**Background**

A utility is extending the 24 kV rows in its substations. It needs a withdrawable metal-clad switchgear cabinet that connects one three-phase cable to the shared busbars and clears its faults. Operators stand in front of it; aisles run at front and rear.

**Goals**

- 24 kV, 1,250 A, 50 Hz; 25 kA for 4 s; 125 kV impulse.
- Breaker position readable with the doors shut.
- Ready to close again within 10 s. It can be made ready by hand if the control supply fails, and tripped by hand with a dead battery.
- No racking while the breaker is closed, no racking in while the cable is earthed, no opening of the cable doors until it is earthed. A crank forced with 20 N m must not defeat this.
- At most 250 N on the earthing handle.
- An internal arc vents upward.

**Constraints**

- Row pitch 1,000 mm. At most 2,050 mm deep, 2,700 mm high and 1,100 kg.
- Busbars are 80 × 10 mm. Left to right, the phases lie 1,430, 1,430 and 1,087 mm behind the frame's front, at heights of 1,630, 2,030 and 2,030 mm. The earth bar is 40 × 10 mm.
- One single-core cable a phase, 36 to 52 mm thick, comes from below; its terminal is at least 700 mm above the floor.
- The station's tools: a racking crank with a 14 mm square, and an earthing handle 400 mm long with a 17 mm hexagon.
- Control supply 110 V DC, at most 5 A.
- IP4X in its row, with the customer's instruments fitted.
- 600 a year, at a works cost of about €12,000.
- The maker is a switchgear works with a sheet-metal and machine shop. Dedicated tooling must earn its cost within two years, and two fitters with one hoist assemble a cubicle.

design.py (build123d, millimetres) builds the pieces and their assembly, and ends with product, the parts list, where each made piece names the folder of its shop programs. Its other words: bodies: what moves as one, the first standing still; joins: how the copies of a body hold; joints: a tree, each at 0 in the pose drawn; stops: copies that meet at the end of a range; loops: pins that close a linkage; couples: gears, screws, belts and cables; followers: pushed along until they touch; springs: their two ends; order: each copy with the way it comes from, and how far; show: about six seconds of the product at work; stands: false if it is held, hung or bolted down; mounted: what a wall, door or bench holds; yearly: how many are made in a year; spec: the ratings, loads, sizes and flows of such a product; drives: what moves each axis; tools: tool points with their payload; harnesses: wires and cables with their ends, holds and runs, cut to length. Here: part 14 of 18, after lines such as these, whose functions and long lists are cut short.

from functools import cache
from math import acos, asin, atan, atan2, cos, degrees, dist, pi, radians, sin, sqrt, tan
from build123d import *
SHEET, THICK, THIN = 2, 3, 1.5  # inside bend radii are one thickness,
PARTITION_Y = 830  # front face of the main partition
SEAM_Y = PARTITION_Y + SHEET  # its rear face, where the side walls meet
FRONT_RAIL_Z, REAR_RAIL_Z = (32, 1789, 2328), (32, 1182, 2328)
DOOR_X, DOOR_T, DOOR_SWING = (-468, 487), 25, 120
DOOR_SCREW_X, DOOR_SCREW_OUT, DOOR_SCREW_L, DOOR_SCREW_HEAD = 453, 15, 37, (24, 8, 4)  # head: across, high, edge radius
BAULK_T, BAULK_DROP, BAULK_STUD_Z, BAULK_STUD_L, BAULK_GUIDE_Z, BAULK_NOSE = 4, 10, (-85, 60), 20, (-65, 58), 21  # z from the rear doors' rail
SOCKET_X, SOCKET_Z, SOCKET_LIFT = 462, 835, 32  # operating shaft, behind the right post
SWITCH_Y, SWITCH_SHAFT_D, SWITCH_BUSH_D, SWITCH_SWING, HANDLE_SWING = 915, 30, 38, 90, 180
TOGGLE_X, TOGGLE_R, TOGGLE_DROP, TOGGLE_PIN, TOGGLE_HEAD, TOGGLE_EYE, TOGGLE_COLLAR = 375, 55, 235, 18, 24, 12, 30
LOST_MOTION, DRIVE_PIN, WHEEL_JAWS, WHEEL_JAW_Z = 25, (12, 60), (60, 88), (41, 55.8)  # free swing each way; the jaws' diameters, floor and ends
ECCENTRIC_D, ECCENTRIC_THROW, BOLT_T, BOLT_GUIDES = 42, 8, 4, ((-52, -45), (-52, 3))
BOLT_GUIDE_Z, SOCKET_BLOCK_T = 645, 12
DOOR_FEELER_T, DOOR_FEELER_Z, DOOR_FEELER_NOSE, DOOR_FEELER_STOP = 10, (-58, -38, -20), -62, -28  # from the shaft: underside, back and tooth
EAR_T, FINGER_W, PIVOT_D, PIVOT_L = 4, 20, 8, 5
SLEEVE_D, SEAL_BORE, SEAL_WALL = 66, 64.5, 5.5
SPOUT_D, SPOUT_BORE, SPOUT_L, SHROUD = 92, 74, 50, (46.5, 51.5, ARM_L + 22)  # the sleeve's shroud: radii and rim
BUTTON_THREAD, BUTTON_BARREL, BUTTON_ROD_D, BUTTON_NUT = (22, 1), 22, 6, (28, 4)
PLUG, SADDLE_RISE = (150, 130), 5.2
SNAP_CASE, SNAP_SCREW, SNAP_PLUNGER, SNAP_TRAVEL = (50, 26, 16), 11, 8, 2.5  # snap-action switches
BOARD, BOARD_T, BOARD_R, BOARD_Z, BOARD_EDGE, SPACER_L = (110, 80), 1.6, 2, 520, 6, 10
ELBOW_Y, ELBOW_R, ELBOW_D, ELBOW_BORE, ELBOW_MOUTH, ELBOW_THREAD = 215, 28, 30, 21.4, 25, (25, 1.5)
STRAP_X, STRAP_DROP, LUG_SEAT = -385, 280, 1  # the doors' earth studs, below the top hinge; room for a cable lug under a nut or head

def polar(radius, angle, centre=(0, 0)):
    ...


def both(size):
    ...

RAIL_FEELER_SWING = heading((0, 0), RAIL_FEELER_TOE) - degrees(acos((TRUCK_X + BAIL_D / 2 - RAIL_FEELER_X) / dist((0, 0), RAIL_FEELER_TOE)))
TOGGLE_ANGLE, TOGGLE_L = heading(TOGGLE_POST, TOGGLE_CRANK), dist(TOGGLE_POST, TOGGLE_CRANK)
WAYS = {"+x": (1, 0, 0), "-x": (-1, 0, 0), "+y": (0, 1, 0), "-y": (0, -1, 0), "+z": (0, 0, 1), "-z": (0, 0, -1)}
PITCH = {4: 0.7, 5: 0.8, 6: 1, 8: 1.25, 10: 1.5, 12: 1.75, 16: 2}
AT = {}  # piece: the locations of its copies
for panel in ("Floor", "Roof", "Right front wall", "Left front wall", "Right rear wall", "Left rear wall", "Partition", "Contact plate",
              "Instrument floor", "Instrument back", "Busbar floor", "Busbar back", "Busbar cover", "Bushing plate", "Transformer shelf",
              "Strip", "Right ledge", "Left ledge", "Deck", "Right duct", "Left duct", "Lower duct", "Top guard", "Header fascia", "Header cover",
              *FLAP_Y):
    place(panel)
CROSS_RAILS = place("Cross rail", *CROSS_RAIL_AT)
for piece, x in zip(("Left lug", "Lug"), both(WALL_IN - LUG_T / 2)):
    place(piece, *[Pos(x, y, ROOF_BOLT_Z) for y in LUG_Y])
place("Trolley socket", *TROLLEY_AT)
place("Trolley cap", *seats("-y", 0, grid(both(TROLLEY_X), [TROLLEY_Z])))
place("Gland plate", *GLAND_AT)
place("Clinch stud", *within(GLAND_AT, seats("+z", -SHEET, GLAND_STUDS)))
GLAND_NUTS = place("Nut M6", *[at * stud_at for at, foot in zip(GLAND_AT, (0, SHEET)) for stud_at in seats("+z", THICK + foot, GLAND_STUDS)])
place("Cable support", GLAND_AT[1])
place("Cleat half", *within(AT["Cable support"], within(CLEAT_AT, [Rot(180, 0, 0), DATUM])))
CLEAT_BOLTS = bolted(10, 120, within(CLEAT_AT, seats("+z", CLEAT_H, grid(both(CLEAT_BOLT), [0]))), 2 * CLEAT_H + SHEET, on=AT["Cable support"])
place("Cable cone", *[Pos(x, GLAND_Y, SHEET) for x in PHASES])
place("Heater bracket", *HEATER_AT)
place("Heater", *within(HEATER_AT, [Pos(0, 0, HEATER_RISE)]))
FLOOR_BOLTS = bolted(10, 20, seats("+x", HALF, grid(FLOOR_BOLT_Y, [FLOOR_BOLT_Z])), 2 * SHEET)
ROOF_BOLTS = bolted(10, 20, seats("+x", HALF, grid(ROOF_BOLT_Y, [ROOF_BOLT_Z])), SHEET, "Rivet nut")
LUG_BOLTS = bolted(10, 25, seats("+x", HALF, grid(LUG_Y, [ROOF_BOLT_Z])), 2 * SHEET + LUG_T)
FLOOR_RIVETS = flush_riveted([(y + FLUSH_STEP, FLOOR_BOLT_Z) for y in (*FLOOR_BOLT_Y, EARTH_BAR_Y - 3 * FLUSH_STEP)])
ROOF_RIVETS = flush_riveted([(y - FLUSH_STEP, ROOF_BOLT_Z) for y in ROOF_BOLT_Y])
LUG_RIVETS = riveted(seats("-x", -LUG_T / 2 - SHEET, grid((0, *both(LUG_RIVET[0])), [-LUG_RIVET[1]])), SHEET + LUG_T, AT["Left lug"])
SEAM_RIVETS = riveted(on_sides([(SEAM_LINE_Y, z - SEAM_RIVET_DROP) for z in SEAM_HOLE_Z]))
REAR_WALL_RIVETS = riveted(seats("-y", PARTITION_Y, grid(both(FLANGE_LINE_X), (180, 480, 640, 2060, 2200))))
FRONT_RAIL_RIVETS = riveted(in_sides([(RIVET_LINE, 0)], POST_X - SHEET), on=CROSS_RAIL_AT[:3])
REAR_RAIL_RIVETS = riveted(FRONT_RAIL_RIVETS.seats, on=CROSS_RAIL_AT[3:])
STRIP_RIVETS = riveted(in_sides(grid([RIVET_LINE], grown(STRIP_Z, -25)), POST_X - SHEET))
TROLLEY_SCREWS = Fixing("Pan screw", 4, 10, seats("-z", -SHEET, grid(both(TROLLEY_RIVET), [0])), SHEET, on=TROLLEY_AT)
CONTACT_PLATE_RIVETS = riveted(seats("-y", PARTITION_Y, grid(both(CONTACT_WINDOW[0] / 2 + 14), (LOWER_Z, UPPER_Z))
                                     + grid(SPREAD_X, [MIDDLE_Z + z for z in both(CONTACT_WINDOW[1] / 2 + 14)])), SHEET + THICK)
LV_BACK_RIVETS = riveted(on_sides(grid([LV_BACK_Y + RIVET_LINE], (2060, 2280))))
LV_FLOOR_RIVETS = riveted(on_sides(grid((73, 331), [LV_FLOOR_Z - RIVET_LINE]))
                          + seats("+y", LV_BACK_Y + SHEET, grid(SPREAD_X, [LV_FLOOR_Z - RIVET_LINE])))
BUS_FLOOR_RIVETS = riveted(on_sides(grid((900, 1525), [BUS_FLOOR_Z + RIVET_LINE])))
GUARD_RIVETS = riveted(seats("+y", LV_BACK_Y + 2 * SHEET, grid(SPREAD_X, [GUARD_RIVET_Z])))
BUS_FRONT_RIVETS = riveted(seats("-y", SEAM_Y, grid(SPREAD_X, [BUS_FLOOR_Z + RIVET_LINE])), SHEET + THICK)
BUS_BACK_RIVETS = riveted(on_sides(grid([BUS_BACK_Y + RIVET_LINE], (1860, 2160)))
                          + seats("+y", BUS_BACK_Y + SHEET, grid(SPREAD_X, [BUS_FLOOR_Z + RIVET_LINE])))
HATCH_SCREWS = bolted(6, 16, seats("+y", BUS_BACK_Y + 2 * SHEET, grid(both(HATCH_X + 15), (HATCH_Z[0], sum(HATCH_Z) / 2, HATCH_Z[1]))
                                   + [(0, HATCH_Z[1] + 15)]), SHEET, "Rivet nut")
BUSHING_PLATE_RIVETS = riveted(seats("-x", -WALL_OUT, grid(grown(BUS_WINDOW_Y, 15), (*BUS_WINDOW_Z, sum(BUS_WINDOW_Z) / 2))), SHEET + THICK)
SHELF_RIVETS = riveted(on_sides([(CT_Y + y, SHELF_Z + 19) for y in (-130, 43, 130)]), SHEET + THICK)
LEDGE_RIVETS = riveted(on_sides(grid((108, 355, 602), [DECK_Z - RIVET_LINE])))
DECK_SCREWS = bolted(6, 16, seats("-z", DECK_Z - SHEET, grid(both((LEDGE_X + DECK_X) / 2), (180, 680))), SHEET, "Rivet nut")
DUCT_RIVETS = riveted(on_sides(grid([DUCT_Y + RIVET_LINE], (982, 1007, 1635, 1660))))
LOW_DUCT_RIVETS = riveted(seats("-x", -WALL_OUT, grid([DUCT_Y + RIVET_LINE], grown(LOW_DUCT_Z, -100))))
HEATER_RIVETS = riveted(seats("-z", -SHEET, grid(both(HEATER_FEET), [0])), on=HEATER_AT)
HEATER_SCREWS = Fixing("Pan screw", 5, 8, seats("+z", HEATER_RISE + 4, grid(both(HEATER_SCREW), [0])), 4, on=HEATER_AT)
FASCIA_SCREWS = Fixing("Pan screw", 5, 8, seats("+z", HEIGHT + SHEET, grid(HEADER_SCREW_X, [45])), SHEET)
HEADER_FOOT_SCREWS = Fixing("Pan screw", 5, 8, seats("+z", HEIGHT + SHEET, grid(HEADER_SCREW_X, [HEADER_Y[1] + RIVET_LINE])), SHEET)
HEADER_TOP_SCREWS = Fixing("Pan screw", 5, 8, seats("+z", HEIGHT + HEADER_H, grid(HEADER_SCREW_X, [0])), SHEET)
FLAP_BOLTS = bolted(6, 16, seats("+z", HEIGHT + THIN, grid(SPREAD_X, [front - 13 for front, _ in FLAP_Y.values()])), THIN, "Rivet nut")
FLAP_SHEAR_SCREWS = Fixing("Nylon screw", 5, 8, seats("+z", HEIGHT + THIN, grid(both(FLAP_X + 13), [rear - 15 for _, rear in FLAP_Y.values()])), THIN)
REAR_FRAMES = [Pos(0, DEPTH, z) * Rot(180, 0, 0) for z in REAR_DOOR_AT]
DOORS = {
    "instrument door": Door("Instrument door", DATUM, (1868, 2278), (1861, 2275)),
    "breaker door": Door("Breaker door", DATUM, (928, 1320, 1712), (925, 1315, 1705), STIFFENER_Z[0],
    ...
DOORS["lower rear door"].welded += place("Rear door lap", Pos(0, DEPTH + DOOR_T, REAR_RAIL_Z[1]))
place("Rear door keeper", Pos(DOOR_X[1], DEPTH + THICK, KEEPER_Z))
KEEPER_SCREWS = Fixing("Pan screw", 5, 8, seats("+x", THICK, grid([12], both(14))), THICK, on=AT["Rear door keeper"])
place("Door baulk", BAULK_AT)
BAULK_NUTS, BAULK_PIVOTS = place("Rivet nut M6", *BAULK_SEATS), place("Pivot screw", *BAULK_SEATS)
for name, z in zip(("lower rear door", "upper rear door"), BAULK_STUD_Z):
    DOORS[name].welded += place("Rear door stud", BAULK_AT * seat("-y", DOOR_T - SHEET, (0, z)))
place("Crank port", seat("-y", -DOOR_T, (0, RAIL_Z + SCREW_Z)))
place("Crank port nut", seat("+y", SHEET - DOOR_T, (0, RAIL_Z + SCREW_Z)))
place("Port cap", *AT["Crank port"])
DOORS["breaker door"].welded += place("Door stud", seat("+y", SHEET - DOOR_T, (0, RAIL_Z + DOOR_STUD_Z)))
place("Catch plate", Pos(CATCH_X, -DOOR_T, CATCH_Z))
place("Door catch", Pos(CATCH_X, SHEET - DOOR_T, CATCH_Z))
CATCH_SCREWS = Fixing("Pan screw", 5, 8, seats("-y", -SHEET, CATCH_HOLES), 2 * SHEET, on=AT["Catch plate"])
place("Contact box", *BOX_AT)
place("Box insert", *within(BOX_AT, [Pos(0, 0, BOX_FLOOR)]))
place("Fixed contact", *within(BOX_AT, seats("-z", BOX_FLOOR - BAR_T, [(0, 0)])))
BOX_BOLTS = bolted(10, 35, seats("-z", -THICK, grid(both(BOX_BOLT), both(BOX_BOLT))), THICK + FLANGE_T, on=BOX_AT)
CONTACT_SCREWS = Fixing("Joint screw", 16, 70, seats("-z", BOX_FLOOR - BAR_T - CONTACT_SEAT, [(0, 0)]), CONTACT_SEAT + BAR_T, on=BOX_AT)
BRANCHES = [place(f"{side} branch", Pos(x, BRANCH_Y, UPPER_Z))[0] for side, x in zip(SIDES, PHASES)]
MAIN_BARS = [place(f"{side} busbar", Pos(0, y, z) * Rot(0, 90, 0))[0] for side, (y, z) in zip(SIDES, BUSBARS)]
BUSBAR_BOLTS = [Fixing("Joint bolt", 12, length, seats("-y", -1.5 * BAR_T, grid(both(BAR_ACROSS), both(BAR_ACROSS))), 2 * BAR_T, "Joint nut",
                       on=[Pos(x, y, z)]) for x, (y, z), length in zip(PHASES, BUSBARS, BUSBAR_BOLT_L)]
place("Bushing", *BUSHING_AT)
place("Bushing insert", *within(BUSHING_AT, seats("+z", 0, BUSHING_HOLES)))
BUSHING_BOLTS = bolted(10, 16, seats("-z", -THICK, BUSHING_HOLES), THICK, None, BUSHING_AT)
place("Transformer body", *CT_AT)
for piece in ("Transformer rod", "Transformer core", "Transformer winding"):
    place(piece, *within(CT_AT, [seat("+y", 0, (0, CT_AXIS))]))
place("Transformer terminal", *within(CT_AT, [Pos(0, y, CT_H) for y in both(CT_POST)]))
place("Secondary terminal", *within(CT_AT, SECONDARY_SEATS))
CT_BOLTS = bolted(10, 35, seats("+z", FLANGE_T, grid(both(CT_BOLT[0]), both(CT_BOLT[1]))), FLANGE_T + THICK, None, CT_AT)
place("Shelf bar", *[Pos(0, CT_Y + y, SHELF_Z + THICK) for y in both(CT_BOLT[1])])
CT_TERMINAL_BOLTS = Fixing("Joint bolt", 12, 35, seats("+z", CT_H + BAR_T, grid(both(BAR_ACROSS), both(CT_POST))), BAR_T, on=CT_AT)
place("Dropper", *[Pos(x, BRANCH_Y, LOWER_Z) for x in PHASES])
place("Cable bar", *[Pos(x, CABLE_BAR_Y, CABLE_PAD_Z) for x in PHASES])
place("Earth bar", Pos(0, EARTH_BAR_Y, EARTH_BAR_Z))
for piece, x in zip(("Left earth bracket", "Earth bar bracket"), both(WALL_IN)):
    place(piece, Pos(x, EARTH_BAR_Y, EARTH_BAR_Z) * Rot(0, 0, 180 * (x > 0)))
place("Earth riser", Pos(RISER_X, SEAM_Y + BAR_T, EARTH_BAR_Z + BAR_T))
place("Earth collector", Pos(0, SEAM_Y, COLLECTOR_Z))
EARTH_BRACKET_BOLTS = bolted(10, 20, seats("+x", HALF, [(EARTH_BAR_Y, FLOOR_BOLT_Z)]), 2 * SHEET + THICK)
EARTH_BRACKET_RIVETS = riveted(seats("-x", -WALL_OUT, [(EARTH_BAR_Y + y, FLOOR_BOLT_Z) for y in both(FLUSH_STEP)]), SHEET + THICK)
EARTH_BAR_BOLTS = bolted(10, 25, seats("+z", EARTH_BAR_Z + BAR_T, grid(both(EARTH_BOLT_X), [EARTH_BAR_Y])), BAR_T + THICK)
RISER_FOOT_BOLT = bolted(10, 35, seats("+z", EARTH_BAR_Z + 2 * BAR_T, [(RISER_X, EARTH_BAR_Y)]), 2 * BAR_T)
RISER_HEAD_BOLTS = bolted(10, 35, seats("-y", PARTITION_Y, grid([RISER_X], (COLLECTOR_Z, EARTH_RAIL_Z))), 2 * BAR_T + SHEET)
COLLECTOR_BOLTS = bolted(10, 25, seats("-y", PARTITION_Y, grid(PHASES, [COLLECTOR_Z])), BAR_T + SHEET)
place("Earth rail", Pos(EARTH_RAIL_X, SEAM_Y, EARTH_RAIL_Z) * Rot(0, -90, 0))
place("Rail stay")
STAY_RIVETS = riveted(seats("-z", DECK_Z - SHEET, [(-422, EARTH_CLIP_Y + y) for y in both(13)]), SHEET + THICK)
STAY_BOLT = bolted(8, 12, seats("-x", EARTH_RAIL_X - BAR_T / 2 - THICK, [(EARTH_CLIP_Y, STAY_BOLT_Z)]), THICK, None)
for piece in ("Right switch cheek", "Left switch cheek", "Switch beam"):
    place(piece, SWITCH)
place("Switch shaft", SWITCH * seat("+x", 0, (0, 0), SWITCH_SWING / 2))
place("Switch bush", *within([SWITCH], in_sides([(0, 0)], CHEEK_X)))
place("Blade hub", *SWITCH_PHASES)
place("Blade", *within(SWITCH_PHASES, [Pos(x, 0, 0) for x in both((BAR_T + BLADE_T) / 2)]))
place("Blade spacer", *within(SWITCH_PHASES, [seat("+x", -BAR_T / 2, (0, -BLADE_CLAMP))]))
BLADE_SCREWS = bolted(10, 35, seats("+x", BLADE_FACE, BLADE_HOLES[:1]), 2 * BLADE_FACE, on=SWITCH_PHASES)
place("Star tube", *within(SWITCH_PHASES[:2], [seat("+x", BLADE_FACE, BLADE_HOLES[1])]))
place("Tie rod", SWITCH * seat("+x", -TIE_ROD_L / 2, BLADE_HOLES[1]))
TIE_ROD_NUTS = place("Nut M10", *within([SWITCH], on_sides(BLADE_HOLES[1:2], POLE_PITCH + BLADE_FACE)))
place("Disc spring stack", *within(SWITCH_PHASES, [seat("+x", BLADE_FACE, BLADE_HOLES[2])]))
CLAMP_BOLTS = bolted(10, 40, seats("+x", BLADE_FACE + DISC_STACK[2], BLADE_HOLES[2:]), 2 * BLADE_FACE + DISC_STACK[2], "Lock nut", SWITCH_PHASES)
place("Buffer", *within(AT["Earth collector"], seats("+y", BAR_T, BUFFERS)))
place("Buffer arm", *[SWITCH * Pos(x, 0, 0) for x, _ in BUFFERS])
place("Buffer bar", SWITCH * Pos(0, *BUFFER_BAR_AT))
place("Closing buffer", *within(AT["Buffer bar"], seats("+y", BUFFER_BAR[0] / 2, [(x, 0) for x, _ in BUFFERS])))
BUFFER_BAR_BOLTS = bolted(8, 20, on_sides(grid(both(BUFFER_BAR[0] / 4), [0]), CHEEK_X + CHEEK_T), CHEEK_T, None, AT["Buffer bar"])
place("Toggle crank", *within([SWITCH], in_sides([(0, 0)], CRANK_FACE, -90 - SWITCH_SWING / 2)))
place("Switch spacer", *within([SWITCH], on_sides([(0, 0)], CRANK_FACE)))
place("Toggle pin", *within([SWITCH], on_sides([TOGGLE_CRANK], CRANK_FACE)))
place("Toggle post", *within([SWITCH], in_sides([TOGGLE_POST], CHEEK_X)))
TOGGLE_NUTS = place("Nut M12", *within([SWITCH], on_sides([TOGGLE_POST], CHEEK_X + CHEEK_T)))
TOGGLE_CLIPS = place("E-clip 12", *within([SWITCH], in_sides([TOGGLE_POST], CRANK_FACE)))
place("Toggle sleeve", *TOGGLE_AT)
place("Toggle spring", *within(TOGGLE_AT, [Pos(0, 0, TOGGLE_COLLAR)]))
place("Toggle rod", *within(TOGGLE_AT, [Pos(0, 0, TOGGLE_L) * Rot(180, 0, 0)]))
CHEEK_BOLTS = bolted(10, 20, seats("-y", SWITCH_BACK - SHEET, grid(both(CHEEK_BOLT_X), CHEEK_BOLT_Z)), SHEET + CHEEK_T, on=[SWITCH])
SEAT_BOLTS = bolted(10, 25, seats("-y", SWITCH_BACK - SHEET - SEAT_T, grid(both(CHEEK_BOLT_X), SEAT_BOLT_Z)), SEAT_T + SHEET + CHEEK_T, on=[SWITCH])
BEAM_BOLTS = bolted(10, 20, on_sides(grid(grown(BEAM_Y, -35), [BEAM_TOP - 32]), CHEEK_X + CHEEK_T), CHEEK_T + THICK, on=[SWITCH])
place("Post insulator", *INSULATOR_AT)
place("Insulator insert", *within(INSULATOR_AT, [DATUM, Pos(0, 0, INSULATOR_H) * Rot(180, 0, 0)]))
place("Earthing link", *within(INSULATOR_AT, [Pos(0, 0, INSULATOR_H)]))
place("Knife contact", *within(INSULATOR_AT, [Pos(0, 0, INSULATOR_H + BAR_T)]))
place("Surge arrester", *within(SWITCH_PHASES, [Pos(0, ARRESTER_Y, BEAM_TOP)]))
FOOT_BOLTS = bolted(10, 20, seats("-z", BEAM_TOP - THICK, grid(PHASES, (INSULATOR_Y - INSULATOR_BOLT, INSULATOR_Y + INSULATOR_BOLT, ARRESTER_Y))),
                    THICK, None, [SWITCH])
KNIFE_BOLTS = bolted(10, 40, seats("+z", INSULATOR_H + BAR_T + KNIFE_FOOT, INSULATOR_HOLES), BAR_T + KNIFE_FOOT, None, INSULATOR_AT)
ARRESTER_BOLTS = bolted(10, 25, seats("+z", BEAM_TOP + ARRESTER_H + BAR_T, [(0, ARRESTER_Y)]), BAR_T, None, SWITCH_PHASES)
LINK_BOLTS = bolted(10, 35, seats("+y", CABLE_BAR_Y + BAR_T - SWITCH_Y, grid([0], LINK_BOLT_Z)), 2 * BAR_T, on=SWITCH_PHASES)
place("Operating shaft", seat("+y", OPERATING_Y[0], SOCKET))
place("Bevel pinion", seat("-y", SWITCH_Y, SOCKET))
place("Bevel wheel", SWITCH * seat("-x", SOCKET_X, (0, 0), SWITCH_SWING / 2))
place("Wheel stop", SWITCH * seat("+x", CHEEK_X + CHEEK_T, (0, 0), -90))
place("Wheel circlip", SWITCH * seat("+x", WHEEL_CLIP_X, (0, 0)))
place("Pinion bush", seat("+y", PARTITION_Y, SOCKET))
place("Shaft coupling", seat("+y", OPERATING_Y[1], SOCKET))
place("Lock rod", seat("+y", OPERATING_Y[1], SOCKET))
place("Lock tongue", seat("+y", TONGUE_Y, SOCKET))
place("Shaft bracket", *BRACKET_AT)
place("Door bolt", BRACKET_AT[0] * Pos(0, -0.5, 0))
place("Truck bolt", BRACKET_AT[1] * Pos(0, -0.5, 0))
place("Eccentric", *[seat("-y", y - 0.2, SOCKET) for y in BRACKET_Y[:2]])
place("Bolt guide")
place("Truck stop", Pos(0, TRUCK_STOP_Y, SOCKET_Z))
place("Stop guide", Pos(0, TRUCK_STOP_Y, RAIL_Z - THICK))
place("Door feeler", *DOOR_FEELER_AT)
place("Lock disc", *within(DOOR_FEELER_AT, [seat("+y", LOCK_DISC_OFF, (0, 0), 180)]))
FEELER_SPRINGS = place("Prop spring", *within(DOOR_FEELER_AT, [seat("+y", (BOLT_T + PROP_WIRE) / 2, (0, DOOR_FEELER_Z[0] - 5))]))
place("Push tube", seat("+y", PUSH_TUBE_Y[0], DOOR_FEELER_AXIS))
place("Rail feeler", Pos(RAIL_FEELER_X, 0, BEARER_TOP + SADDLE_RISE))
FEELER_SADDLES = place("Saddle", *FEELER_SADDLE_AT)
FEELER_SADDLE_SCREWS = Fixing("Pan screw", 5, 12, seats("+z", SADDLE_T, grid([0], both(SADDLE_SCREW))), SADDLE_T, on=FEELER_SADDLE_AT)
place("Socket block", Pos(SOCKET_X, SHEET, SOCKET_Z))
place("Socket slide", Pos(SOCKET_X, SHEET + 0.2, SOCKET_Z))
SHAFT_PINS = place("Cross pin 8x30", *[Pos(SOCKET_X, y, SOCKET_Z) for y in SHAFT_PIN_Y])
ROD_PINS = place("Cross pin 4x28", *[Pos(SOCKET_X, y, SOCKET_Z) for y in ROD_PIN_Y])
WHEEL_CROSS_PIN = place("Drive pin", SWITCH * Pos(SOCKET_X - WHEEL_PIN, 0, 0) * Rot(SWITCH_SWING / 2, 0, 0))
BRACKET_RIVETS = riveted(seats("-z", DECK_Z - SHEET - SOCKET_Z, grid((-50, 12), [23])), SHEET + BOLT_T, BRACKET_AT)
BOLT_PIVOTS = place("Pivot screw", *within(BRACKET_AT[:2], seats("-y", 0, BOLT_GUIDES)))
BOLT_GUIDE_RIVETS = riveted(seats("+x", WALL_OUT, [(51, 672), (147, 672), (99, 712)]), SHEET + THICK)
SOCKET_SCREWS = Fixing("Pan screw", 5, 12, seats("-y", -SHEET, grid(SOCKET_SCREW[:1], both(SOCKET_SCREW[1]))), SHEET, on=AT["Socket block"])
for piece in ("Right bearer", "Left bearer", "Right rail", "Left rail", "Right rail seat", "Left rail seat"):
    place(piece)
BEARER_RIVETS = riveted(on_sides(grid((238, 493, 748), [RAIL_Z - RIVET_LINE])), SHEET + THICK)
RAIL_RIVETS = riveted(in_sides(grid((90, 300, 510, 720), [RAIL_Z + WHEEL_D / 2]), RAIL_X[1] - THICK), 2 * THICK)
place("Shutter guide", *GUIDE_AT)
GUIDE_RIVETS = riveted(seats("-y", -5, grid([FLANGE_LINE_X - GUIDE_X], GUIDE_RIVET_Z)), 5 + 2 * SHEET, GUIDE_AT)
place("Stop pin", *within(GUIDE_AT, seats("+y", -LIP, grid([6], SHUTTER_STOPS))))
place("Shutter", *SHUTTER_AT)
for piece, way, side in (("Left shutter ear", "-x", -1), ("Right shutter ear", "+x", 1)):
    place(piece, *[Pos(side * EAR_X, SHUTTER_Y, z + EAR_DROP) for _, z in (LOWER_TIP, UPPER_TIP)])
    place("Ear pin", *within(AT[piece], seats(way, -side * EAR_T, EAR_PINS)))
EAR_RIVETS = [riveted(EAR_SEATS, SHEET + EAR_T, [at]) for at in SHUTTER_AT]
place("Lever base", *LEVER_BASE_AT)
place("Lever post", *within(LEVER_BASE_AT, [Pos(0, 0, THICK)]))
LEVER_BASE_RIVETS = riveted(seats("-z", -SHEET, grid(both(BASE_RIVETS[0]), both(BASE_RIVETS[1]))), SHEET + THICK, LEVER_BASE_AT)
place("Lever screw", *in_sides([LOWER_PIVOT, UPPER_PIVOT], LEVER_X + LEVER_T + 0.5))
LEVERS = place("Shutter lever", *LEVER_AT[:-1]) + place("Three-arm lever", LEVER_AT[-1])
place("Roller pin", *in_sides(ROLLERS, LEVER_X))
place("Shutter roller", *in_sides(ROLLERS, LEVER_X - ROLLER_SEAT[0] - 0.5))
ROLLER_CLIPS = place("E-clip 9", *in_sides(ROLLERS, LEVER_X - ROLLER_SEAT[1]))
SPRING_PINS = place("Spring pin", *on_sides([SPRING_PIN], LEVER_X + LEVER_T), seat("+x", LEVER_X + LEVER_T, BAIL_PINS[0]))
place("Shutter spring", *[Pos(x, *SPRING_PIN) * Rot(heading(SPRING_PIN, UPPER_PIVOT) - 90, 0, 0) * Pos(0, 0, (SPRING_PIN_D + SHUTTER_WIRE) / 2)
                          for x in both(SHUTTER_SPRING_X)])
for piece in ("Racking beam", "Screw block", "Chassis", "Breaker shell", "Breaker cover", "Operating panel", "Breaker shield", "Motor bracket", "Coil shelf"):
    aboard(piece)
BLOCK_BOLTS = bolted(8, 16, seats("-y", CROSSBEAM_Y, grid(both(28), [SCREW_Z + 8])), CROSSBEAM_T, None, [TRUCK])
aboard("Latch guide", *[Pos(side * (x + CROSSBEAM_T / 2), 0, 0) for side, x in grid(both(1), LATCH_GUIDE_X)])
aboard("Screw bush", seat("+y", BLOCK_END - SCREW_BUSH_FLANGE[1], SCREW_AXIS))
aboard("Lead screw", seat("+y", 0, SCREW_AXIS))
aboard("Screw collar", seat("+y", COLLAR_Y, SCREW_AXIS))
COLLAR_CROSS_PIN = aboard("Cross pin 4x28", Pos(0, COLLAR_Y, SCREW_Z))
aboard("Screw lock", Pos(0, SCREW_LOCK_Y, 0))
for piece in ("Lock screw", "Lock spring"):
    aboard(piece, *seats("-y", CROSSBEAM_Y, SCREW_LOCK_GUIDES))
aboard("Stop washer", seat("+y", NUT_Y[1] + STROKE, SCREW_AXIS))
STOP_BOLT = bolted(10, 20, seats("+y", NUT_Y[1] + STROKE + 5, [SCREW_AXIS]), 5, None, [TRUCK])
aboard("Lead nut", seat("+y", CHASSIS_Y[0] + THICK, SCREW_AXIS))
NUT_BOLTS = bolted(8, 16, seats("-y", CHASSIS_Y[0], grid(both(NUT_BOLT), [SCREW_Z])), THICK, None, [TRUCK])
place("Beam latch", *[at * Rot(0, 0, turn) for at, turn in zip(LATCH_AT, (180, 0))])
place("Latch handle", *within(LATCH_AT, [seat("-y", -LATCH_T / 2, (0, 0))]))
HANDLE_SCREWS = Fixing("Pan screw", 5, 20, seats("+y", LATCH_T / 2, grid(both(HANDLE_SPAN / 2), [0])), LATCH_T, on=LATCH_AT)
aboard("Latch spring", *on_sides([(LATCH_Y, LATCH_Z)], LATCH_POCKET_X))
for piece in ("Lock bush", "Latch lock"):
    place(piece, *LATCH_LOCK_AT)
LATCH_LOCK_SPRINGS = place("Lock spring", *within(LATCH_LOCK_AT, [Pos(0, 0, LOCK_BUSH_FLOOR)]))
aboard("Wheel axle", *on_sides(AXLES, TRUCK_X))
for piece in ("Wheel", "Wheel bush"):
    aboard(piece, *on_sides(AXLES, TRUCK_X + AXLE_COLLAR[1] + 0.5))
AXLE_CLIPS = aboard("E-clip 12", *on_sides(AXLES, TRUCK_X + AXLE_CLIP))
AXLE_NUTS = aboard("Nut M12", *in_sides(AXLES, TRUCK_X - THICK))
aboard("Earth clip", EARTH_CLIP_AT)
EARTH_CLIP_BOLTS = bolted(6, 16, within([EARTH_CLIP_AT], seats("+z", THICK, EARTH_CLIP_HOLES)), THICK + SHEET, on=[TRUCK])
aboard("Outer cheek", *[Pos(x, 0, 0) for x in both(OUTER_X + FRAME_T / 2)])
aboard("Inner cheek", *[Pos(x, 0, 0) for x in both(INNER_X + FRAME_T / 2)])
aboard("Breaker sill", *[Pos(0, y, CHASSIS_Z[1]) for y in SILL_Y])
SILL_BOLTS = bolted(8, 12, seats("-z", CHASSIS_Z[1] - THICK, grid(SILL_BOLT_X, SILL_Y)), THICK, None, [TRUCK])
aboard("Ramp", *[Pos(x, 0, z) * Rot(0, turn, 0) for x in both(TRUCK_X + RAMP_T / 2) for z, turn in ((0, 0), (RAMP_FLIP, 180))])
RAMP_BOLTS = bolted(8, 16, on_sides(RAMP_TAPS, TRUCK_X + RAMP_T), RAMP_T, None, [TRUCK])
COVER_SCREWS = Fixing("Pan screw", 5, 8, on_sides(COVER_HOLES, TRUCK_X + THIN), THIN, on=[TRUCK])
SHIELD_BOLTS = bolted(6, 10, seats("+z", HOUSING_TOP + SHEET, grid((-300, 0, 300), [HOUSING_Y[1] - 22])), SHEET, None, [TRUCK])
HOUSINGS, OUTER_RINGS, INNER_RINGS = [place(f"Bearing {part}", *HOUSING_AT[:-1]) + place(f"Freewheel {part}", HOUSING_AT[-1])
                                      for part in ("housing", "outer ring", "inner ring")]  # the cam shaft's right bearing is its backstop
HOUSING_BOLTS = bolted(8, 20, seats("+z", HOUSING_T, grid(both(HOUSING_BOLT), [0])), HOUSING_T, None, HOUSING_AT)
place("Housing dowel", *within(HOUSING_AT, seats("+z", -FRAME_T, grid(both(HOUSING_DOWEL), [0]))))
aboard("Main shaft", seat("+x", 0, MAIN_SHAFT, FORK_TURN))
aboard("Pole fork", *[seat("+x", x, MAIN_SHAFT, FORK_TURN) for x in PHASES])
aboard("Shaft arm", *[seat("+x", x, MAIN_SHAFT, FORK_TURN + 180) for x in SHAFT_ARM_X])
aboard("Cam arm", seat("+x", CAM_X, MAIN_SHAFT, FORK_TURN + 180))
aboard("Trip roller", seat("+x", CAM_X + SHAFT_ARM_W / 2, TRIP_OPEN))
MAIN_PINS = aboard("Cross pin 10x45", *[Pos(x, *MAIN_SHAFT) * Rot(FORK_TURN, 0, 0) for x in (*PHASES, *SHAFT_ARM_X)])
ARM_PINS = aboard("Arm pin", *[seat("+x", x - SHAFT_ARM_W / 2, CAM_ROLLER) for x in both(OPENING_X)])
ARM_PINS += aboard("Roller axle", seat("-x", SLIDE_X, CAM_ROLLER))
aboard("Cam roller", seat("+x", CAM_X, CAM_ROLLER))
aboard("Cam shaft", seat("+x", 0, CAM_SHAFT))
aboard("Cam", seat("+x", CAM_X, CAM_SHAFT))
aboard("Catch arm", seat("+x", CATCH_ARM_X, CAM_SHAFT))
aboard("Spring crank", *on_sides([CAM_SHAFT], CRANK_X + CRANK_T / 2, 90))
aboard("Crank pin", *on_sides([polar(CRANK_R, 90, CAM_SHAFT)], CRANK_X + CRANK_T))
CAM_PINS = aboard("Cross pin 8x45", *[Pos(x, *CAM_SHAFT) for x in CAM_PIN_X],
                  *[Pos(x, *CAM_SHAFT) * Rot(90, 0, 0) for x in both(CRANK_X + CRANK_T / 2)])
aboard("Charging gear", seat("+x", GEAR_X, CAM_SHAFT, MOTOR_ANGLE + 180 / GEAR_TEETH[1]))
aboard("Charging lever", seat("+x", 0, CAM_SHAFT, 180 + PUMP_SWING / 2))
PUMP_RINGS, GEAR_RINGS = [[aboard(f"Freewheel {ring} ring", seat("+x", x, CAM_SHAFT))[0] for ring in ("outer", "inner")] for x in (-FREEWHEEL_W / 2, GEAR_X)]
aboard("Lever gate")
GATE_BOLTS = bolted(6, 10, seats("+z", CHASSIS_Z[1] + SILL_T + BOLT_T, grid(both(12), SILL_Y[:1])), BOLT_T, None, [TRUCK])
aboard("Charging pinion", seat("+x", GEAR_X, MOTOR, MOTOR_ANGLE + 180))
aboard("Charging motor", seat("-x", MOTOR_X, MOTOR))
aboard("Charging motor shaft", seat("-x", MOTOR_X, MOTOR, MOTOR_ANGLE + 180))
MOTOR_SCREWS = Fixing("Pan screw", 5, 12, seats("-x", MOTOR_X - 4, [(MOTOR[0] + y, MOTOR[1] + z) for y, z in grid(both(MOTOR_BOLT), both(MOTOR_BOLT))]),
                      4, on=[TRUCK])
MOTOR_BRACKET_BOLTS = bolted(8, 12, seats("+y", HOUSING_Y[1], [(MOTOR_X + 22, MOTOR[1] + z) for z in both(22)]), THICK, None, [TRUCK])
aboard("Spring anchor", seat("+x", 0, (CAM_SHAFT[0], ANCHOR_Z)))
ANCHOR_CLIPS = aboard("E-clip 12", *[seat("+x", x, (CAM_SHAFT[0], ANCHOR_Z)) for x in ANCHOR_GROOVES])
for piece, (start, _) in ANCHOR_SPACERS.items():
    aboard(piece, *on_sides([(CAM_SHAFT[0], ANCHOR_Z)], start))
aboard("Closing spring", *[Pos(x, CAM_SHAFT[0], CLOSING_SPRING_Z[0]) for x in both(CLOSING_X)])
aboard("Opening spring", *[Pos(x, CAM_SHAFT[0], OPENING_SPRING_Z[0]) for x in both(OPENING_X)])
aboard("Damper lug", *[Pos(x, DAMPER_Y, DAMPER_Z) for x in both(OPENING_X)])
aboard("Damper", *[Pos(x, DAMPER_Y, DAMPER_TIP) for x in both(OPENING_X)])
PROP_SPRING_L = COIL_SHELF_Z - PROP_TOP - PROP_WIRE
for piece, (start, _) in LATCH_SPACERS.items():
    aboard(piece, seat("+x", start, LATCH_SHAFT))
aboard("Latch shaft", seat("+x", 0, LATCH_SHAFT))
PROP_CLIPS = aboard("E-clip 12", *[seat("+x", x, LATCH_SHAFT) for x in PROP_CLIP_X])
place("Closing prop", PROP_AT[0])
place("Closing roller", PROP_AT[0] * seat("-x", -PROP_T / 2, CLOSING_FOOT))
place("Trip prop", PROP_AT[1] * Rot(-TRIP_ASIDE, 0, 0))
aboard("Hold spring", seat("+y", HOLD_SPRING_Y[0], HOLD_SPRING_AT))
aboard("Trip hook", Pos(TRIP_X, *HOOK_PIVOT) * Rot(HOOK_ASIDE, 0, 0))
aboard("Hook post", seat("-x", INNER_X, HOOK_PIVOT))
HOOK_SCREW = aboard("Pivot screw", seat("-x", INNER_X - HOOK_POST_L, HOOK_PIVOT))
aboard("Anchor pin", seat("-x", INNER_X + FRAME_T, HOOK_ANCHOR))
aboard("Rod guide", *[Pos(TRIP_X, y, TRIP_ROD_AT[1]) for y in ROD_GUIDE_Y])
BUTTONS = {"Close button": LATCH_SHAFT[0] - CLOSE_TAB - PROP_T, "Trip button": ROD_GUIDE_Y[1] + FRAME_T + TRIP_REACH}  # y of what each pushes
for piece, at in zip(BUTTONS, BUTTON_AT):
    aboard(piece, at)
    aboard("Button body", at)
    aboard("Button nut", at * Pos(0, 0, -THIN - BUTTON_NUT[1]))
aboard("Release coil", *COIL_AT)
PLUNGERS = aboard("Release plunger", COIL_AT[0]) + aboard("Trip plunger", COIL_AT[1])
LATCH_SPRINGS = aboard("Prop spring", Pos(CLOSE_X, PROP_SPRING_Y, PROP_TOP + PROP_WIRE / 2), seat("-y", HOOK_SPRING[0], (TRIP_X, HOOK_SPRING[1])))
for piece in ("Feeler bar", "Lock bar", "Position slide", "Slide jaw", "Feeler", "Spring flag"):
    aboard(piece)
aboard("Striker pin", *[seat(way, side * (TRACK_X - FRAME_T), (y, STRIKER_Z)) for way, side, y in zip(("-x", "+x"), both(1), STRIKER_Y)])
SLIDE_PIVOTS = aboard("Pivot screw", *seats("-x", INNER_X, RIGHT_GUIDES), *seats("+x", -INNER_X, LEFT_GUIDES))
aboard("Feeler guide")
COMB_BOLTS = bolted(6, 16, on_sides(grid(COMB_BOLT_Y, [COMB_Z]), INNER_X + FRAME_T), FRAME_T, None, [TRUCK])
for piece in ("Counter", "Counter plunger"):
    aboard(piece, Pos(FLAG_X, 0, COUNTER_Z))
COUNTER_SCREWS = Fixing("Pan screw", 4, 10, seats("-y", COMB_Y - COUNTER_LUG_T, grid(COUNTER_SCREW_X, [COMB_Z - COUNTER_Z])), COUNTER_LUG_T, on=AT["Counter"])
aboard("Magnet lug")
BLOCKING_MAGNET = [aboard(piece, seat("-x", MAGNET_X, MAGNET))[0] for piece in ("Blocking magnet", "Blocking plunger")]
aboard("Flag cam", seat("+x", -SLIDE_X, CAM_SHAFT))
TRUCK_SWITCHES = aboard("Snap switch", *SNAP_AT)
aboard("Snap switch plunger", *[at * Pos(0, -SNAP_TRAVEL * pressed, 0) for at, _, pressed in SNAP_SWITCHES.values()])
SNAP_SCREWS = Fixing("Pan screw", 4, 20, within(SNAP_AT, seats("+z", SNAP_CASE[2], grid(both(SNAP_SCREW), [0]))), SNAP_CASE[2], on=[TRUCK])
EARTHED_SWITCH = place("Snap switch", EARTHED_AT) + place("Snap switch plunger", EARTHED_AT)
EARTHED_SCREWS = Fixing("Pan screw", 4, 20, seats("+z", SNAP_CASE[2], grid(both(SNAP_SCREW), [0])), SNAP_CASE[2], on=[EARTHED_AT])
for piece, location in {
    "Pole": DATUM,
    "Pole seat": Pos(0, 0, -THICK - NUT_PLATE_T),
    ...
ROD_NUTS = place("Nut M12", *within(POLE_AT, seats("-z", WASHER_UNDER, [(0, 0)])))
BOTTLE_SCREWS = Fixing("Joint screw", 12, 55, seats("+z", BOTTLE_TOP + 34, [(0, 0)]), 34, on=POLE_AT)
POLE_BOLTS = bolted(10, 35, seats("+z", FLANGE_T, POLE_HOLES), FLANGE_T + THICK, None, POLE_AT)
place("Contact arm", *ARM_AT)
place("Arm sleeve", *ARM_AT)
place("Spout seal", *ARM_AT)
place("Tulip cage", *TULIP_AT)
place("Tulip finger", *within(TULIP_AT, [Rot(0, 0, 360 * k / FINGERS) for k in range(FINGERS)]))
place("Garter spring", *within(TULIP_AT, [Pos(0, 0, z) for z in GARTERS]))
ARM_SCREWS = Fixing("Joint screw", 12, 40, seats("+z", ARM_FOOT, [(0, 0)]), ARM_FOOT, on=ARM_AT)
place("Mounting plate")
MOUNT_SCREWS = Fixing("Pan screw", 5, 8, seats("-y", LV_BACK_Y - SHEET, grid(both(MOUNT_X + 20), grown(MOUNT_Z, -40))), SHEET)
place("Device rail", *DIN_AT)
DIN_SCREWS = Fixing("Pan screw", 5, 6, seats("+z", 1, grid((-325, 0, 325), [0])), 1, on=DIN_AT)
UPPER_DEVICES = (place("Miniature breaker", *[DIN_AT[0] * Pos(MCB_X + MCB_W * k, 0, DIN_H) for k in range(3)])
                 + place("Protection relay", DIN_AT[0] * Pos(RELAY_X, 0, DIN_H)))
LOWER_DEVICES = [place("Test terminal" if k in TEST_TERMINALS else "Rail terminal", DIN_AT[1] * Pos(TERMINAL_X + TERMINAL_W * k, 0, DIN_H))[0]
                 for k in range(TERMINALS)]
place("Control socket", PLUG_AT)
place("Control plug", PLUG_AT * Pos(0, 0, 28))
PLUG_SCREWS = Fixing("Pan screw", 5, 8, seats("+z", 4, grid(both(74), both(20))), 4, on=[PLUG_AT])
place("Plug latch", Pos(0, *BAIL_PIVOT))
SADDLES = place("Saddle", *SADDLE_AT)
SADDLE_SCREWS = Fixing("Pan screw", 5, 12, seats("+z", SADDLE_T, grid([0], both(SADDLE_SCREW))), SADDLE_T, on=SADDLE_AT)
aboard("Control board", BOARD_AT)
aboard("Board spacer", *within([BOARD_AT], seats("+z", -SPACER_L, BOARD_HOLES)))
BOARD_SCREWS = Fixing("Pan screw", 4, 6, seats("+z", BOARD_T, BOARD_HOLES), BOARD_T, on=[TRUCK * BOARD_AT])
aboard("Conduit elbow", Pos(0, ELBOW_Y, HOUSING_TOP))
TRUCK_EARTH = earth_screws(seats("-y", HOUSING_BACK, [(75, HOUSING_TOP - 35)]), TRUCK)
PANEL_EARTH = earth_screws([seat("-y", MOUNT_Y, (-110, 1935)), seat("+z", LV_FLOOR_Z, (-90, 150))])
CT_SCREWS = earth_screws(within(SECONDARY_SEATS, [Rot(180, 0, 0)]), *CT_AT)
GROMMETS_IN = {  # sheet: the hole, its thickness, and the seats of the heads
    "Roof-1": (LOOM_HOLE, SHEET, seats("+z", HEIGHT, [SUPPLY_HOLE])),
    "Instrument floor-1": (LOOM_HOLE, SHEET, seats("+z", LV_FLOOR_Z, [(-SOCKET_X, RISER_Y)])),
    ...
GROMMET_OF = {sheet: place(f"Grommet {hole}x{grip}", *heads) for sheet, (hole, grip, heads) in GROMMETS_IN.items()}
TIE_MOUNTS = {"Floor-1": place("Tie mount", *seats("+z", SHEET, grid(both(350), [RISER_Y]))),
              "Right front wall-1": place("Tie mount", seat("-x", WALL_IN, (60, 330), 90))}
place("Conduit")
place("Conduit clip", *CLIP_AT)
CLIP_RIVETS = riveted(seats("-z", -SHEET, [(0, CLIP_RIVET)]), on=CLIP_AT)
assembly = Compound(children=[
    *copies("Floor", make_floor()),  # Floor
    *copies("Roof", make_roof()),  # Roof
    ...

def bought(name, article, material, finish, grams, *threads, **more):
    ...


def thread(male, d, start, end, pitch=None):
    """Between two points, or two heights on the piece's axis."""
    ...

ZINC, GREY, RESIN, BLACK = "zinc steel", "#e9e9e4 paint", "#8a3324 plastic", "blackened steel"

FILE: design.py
bought("Garter spring", "garter spring 8 x 56 inside, wire 1.6, 126 coils, 1.74 N/mm, 20 N initial tension, non-magnetic", "stainless spring steel 301",
       "stainless steel", 40)
bought("Spout seal", f"high-voltage silicone sleeve {SEAL_BORE} x {SEAL_WALL}, {SPOUT_L} long, 40 Shore A", "silicone", "#7a7f85 plastic", 70)
bought("Device rail", "DIN rail 35 x 7.5, slotted, EN 60715, 700 long", "mild steel", ZINC, 225)
bought("Miniature breaker", "circuit breaker 2-pole C6 230 V AC, 110 V DC", "PA6-GF30 V0", "light grey plastic", 135.5)
bought("Protection relay", "DIN rail overcurrent and earth fault relay 110 V DC 8 W, 5 A inputs", "PC-ABS V0", "dark grey plastic", 800)
bought("Rail terminal", "feed-through terminal for DIN rail, 4 mm2, 32 A, 6.2 wide", "PA6-GF30 V0", "light grey plastic", 8.7)
bought("Test terminal", "test disconnect terminal with shorting slide for DIN rail, 4 mm2, 20 A, 6.2 wide", "PA6-GF30 V0", "light grey plastic", 11)
bought("Control socket", "58-pin secondary socket 250 V 10 A", "PA6-GF30 V0", "black plastic", 260)
bought("Control plug", "58-pin secondary plug 250 V 10 A", "PA6-GF30 V0", "black plastic", 380)
RESET_BUTTON, STROKE_COUNTER = "22 mm mechanical push button, rectangular, with push rod and return spring", "mechanical stroke counter, 5 digits, sprung plunger"
bought("Button body", RESET_BUTTON, "PA6", "grey plastic", 20, thread(True, BUTTON_THREAD[0], -1, -BUTTON_BARREL, BUTTON_THREAD[1]))
for name, colour, grams in zip(BUTTONS, ("green", "red"), (8, 14)):
    bought(name, RESET_BUTTON, "PA6", f"{colour} plastic", grams)
bought("Button nut", "ring nut M22 x 1", "PA6", "black plastic", 1.1, thread(False, BUTTON_THREAD[0], 0, BUTTON_NUT[1], BUTTON_THREAD[1]))
bought("Counter", STROKE_COUNTER, "ABS", "black plastic", 35)
bought("Counter plunger", STROKE_COUNTER, "steel", ZINC, 4.5)
bought("Board spacer", "hexagon spacer M4 x 10, male-female", "brass", "nickel", 3, thread(True, 4, 0, -THICK), thread(False, 4, SPACER_L, SPACER_L - 7))
bought("Conduit elbow", "swivelling elbow fitting M25 x 1.5 for corrugated conduit 17", "PA6 V0", "black plastic", 32,
       thread(True, ELBOW_THREAD[0], 0, -8, ELBOW_THREAD[1]))
for hole, grip, _ in GROMMETS_IN.values():
    bought(f"Grommet {hole}x{grip}", f"snap-in cable grommet for a {hole} hole in {grip} sheet", "PA6", "black plastic", hole / 16)
bought("Tie mount", "self-adhesive cable tie mount 28 x 28", "PA6", "white plastic", 1.6)
bought("Earth stud", "flanged earthing weld stud M6 x 12, copper plated", "mild steel", "copper", 3.5, thread(True, 6, LUG_SEAT, 12))

# ================================================================ bodies, joins and joints
BODIES, JOINS, JOINTS, STOPS, LOOPS, FOLLOWERS, SPRINGS = {"cubicle": ["Floor-1"]}, [], [], [], [], [], []
HANDS = ((1, "left", -1), (2, "right", 1))  # number of the copy, name and sign of x


def every(*pieces):
    return [f"{piece}-{k + 1}" for piece in pieces for k in range(len(AT[piece]))]


def share(names, k, of):
    """The k-th of several equal shares, counted from 1."""
    return names[(k - 1) * len(names) // of:k * len(names) // of]


def nth(k, of, *pieces):
    return [name for piece in pieces for name in share(every(piece), k, of)]


def located(name):
    piece, number = name.rsplit("-", 1)
    return AT[piece][int(number) - 1]


def origin(name, *offset):
    return list((located(name) * Pos(*offset)).position)


def join(how, guests, hosts):
    """Joins the guests to the hosts, an equal share to each."""
    JOINS.extend([guest, host, how] for k, host in enumerate(hosts, 1) for guest in share(guests, k, len(hosts)))


def rivet(rivets, *layers):
    """Each is upset over a sheet of each layer."""
    for sheets in layers:
        join("stake", rivets, sheets)


def handed(piece):
    return every(f"Left {piece}", f"Right {piece}")


def mover(name, kind, on, members, at, way, stops=None, **more):
    """A body and the joint of the same name that carries it. stops: the two copies that meet at each end of its range."""
    BODIES[name] = members
    JOINTS.append({"name": name, "type": kind, "on": on, "moves": name, "at": list(at), "axis": list(WAYS.get(way, way)), **more})
    if stops:
        JOINTS[-1].setdefault("range", sorted(stops))
        STOPS.extend({"joint": name, "at": end, "between": list(pair)} for end, pair in stops.items())


def pinned(first, second, at, way="+x", **more):
    LOOPS.append({"between": [first, second], "at": list(at), "axis": list(WAYS[way]), **more})


def follower(joint, toward, *touching):
    FOLLOWERS.append({"joint": joint, "between": list(touching), "toward": toward})


def spring(name, length, foot, head, swivel=0):
    """swivel: from its foot to the middle of a crank pin that turns in its loop."""
    BODIES[foot].append(name)
    SPRINGS.append({"copy": name, "from": [foot, origin(name, 0, 0, -swivel)], "to": [head, origin(name, 0, 0, length)]})


# ---------------------------------------------------------------- enclosure and fixed circuit
FRONT_WALLS, REAR_WALLS = handed("front wall"), handed("rear wall")
for fixing, sheets in ((SEAM_RIVETS, every("Partition")), (STRIP_RIVETS, every("Strip")), (LV_BACK_RIVETS, every("Instrument back")),
                       (LEDGE_RIVETS, handed("ledge")), (DUCT_RIVETS, handed("duct")), (BEARER_RIVETS, handed("bearer")),
                       (LEVER_BASE_RIVETS, every("Lever base"))):
    rivet(fixing.screws, FRONT_WALLS, sheets)
for fixing, piece in ((REAR_WALL_RIVETS, "Partition"), (BUS_FLOOR_RIVETS, "Busbar floor"), (SHELF_RIVETS, "Transformer shelf"),
                      (GUIDE_RIVETS, "Shutter guide")):
    rivet(fixing.screws, REAR_WALLS, every(piece))
for fixing, *pieces in ((CONTACT_PLATE_RIVETS, "Partition", "Contact plate"), (BUS_FRONT_RIVETS, "Contact plate", "Busbar floor"),
                        (BUSHING_PLATE_RIVETS, "Left rear wall", "Bushing plate"), (LOW_DUCT_RIVETS, "Left front wall", "Lower duct"),
                        (STAY_RIVETS, "Left ledge", "Rail stay"), (BRACKET_RIVETS, "Right ledge", "Shaft bracket"),
                        (BOLT_GUIDE_RIVETS, "Right front wall", "Bolt guide"), (CLIP_RIVETS, "Left rear wall", "Conduit clip"),
                        (GUARD_RIVETS, "Instrument back", "Top guard")):
    rivet(fixing.screws, *map(every, pieces))
for fixing, walls, piece, next_to in ((LV_FLOOR_RIVETS, FRONT_WALLS, "Instrument floor", "Instrument back"),
                                      (BUS_BACK_RIVETS, REAR_WALLS, "Busbar back", "Busbar floor")):
    rivet(share(fixing.screws, 1, 2), every(piece), walls)
    rivet(share(fixing.screws, 2, 2), every(piece), every(next_to))
rivet(FRONT_RAIL_RIVETS.screws + REAR_RAIL_RIVETS.screws, CROSS_RAILS, FRONT_WALLS * len(FRONT_RAIL_Z) + REAR_WALLS * len(REAR_RAIL_Z))
rivet(HEATER_RIVETS.screws, FRONT_WALLS[::-1], every("Heater bracket"))
rivet(RAIL_RIVETS.screws, handed("rail"), handed("bearer"))
rivet(GUIDE_RIVETS.screws, every("Partition"))
for fixing, piece in ((FLOOR_RIVETS, "Floor"), (EARTH_BRACKET_RIVETS, "Left earth bracket"), (ROOF_RIVETS, "Roof"), (LUG_RIVETS, "Left lug")):
    rivet(fixing.screws, every(piece), [f"Left {'rear' if origin(name)[1] > SEAM_Y else 'front'} wall-1" for name in fixing.screws])
for nut in ROOF_BOLTS.nuts + every("Rivet nut M8"):
    x, y, _ = origin(nut)
    join("crimp", [nut], [f"{'Right' if x > 0 else 'Left'} {'rear' if y > SEAM_Y else 'front'} wall-1"])
join("press", every("Clinch stud"), ["Floor-1"])
join("crimp", FLAP_BOLTS.nuts, ["Roof-1"])
join("crimp", HATCH_SCREWS.nuts, ["Busbar back-1"])
join("crimp", BAULK_NUTS, ["Right rear wall-1"])
join("crimp", DECK_SCREWS.nuts, ["Deck-1"])
for sheet, grommets in GROMMET_OF.items():
    join("snap", grommets, [sheet])
for sheet, mounts in TIE_MOUNTS.items():
    join("glue", mounts, [sheet])
join("snap", UPPER_DEVICES, ["Device rail-1"])
join("snap", LOWER_DEVICES, ["Device rail-2"])
join("press", ["Control plug-1"], ["Control socket-1"])
join("press", every("Port cap", "Trolley cap"), every("Crank port", "Trolley socket"))
join("overmould", every("Box insert"), every("Contact box"))
join("overmould", every("Bushing insert"), every("Bushing"))
join("clamp", every("Conduit clip"), ["Conduit-1"])
join("overmould", every("Insulator insert"), every("Post insulator"))
CT_INSERTS = ("Transformer core", "Transformer winding", "Secondary terminal", "Transformer rod", "Transformer terminal")
join("braze", every("Transformer terminal"), every("Transformer rod"))
for piece in CT_INSERTS:
    join("overmould", every(piece), every("Transformer body"))

# ---------------------------------------------------------------- doors
UNSCREWED = 360 * DOOR_SCREW_OUT / PITCH[8]
DOOR_FITTINGS = {"breaker door": every("Crank port", "Crank port nut", "Port cap"), "cable door": every("Catch plate", "Door catch") + CATCH_SCREWS.screws,
                 "lower rear door": every("Rear door keeper") + KEEPER_SCREWS.screws}
EARTHED = {"socket slide": SOCKET_LIFT, "earthing handle": HANDLE_SWING, "earthing switch": 0}


def unscrewed(door):
    return {f"{door} screw {k + 1}": UNSCREWED for k in range(len(DOORS[door].screws))}


def opened(door):
    return {**unscrewed(door), door: DOOR_SWING}


DOOR_LOCKS = {"cable door": EARTHED, "lower rear door": EARTHED, "upper rear door": {**EARTHED, **opened("lower rear door")}}
for name, door in DOORS.items():
    rear = door.frame in REAR_FRAMES
    mover(name, "hinge", "cubicle", [door.leaf, door.gasket, *door.wings, *door.wing_screws.screws, *door.welded, *door.panes, *door.frames,
                                     *door.frame_screws, *door.earth_nut, *DOOR_FITTINGS.get(name, [])], door.hinges[0].position, "+z" if rear else "-z",
          {0: (door.leaf, "Right rear wall-1" if rear else "Right front wall-1"), DOOR_SWING: (door.wings[0], door.bases[0])},
          after={**DOOR_LOCKS.get(name, {}), **unscrewed(name)}, holds_by="hand")
    for joint, screw, clip in zip(unscrewed(name), door.screws, door.clips):
        mover(joint, "screw", "cubicle", [screw, clip], origin(screw), "+y" if rear else "-y", range=[0, UNSCREWED], pitch=PITCH[8], comes_out=True)
    join("press", door.pins, door.bases)
    join("snap", door.clips, door.screws)
    join("glue", [door.gasket], [door.leaf])
    join("weld", door.welded, [door.leaf])
mover("door baulk", "slide", "cubicle", ["Door baulk-1"], origin(BAULK_PIVOTS[0], 0, 0, PIVOT_L / 2), "-z", {BAULK_DROP: ("Door baulk-1", BAULK_PIVOTS[0])},
      range=[0, BAULK_DROP])
follower("door baulk", 1, "Door baulk-1", "Rear door stud-2")

# ---------------------------------------------------------------- earthing switch and interlocks
mover("socket slide", "slide", "cubicle", ["Socket slide-1"], origin("Socket slide-1"), "+z",
      {0: ("Socket slide-1", "Right front wall-1"), SOCKET_LIFT: ("Socket slide-1", "Socket block-1")}, holds_by="hand")
mover("earthing handle", "hinge", "cubicle",
      every("Operating shaft", "Bevel pinion", "Eccentric", "Lock disc", "Shaft coupling", "Lock rod", "Lock tongue") + SHAFT_PINS + ROD_PINS,
      origin("Operating shaft-1"), "-y", range=[0, HANDLE_SWING], after={"socket slide": SOCKET_LIFT, "earthing switch": 0})
mover("bevel wheel", "hinge", "cubicle", ["Bevel wheel-1"], origin("Bevel wheel-1", 0, 0, WHEEL_JAW_Z[0]), "+x",
      dict.fromkeys((0, SWITCH_SWING), ("Bevel wheel-1", "Wheel stop-1")))
# The blades' shaft turns in the wheel by the lost motion of the drive pin between the jaws. With the blades on their buffers, open or closed,
# the pin stands midway; on the way the blades first lag the wheel, then the toggles throw them ahead of it.
mover("earthing switch", "hinge", "bevel wheel",
      every("Switch shaft", "Blade hub", "Blade", "Blade spacer", "Toggle crank", "Toggle pin", "Switch spacer", "Star tube", "Tie rod",
            "Disc spring stack", "Buffer arm", "Wheel circlip")
      + BLADE_SCREWS.copies + CLAMP_BOLTS.copies + TIE_ROD_NUTS + WHEEL_CROSS_PIN, origin("Bevel wheel-1", 0, 0, WHEEL_JAW_Z[0]), "+x",
      dict.fromkeys(both(LOST_MOTION), ("Drive pin-1", "Bevel wheel-1")), after={"socket slide": SOCKET_LIFT, "earthing handle": HANDLE_SWING / 2})
join("weld", every("Blade hub", "Toggle crank", "Buffer arm"), ["Switch shaft-1"])
join("weld", ["Wheel stop-1"], ["Right switch cheek-1"])
join("snap", ["Wheel circlip-1"], ["Switch shaft-1"])
join("press", ["Pinion bush-1"], ["Right rail seat-1"])
join("press", every("Switch bush"), every("Left switch cheek", "Right switch cheek"))
join("press", SHAFT_PINS + ROD_PINS + WHEEL_CROSS_PIN,
     every("Eccentric", "Lock disc", "Bevel pinion", "Shaft coupling", "Shaft coupling", "Lock tongue", "Switch shaft"))
for k, hand, _ in HANDS:
    mover(f"{hand} toggle", "hinge", "cubicle", [f"Toggle sleeve-{k}"], origin(f"Toggle sleeve-{k}"), "+x")
    mover(f"{hand} toggle rod", "slide", f"{hand} toggle", [f"Toggle rod-{k}"], origin(f"Toggle sleeve-{k}"), (0, *polar(1, TOGGLE_ANGLE)))
    pinned(f"{hand} toggle rod", "earthing switch", origin(f"Toggle rod-{k}"))
    spring(f"Toggle spring-{k}", TOGGLE_L - 2 * TOGGLE_COLLAR, f"{hand} toggle", f"{hand} toggle rod")
for bolt, eccentric in zip(("Door bolt", "Truck bolt"), every("Eccentric")):
    mover(bolt.lower(), "slide", "cubicle", every(bolt), origin(f"{bolt}-1", BOLT_GUIDES[0][0], -BOLT_T / 2), "+z", range=[0, 2 * ECCENTRIC_THROW])
    pinned(bolt.lower(), "earthing handle", origin(eccentric, 0, -ECCENTRIC_THROW, PIVOT_L / 2), "+y", type="slot", along=[1, 0, 0])
BODIES["truck bolt"].append("Truck stop-1")
join("weld", every("Truck stop", "Stop guide"), every("Truck bolt", "Right rail"))
join("glue", ["Push tube-1"], ["Door feeler-2"])

for k, (name, members, way, wall, stop, door) in enumerate((
        ("front door feeler", ["Door feeler-1"], "-y", SHEET + SOCKET_BLOCK_T, "Socket block-1", "Cable door-1"),
        ("rear door feeler", ["Door feeler-2", "Push tube-1"], "+y", PARTITION_Y, "Partition-1", "Rear door keeper-1"))):
    travel = round(abs(wall - origin(members[0], 0, DOOR_FEELER_STOP)[1]))
    mover(name, "slide", "cubicle", members, origin(members[0], 0, 0, DOOR_FEELER_NOSE), way, {travel: (members[0], stop)}, range=[0, travel])
    follower(name, 1, members[-1], door)
    spring(FEELER_SPRINGS[k], PROP_SPRING_L, "cubicle", name)
mover("rail feeler", "hinge", "cubicle", ["Rail feeler-1"], origin(FEELER_SADDLES[0], 0, 0, SADDLE_RISE), "+y", {0: ("Rail feeler-1", "Right rail-1")},
      range=[0, RAIL_FEELER_SWING])
follower("rail feeler", -1, "Rail feeler-1", "Outer cheek-2", "Chassis-1")
mover("earthed switch", "slide", "cubicle", EARTHED_SWITCH[1:], origin(EARTHED_SWITCH[1], 0, SNAP_CASE[1] / 2, SNAP_CASE[2] / 2), "+x",
      range=[-SNAP_TRAVEL, 0])
follower("earthed switch", 1, EARTHED_SWITCH[1], "Door bolt-1")
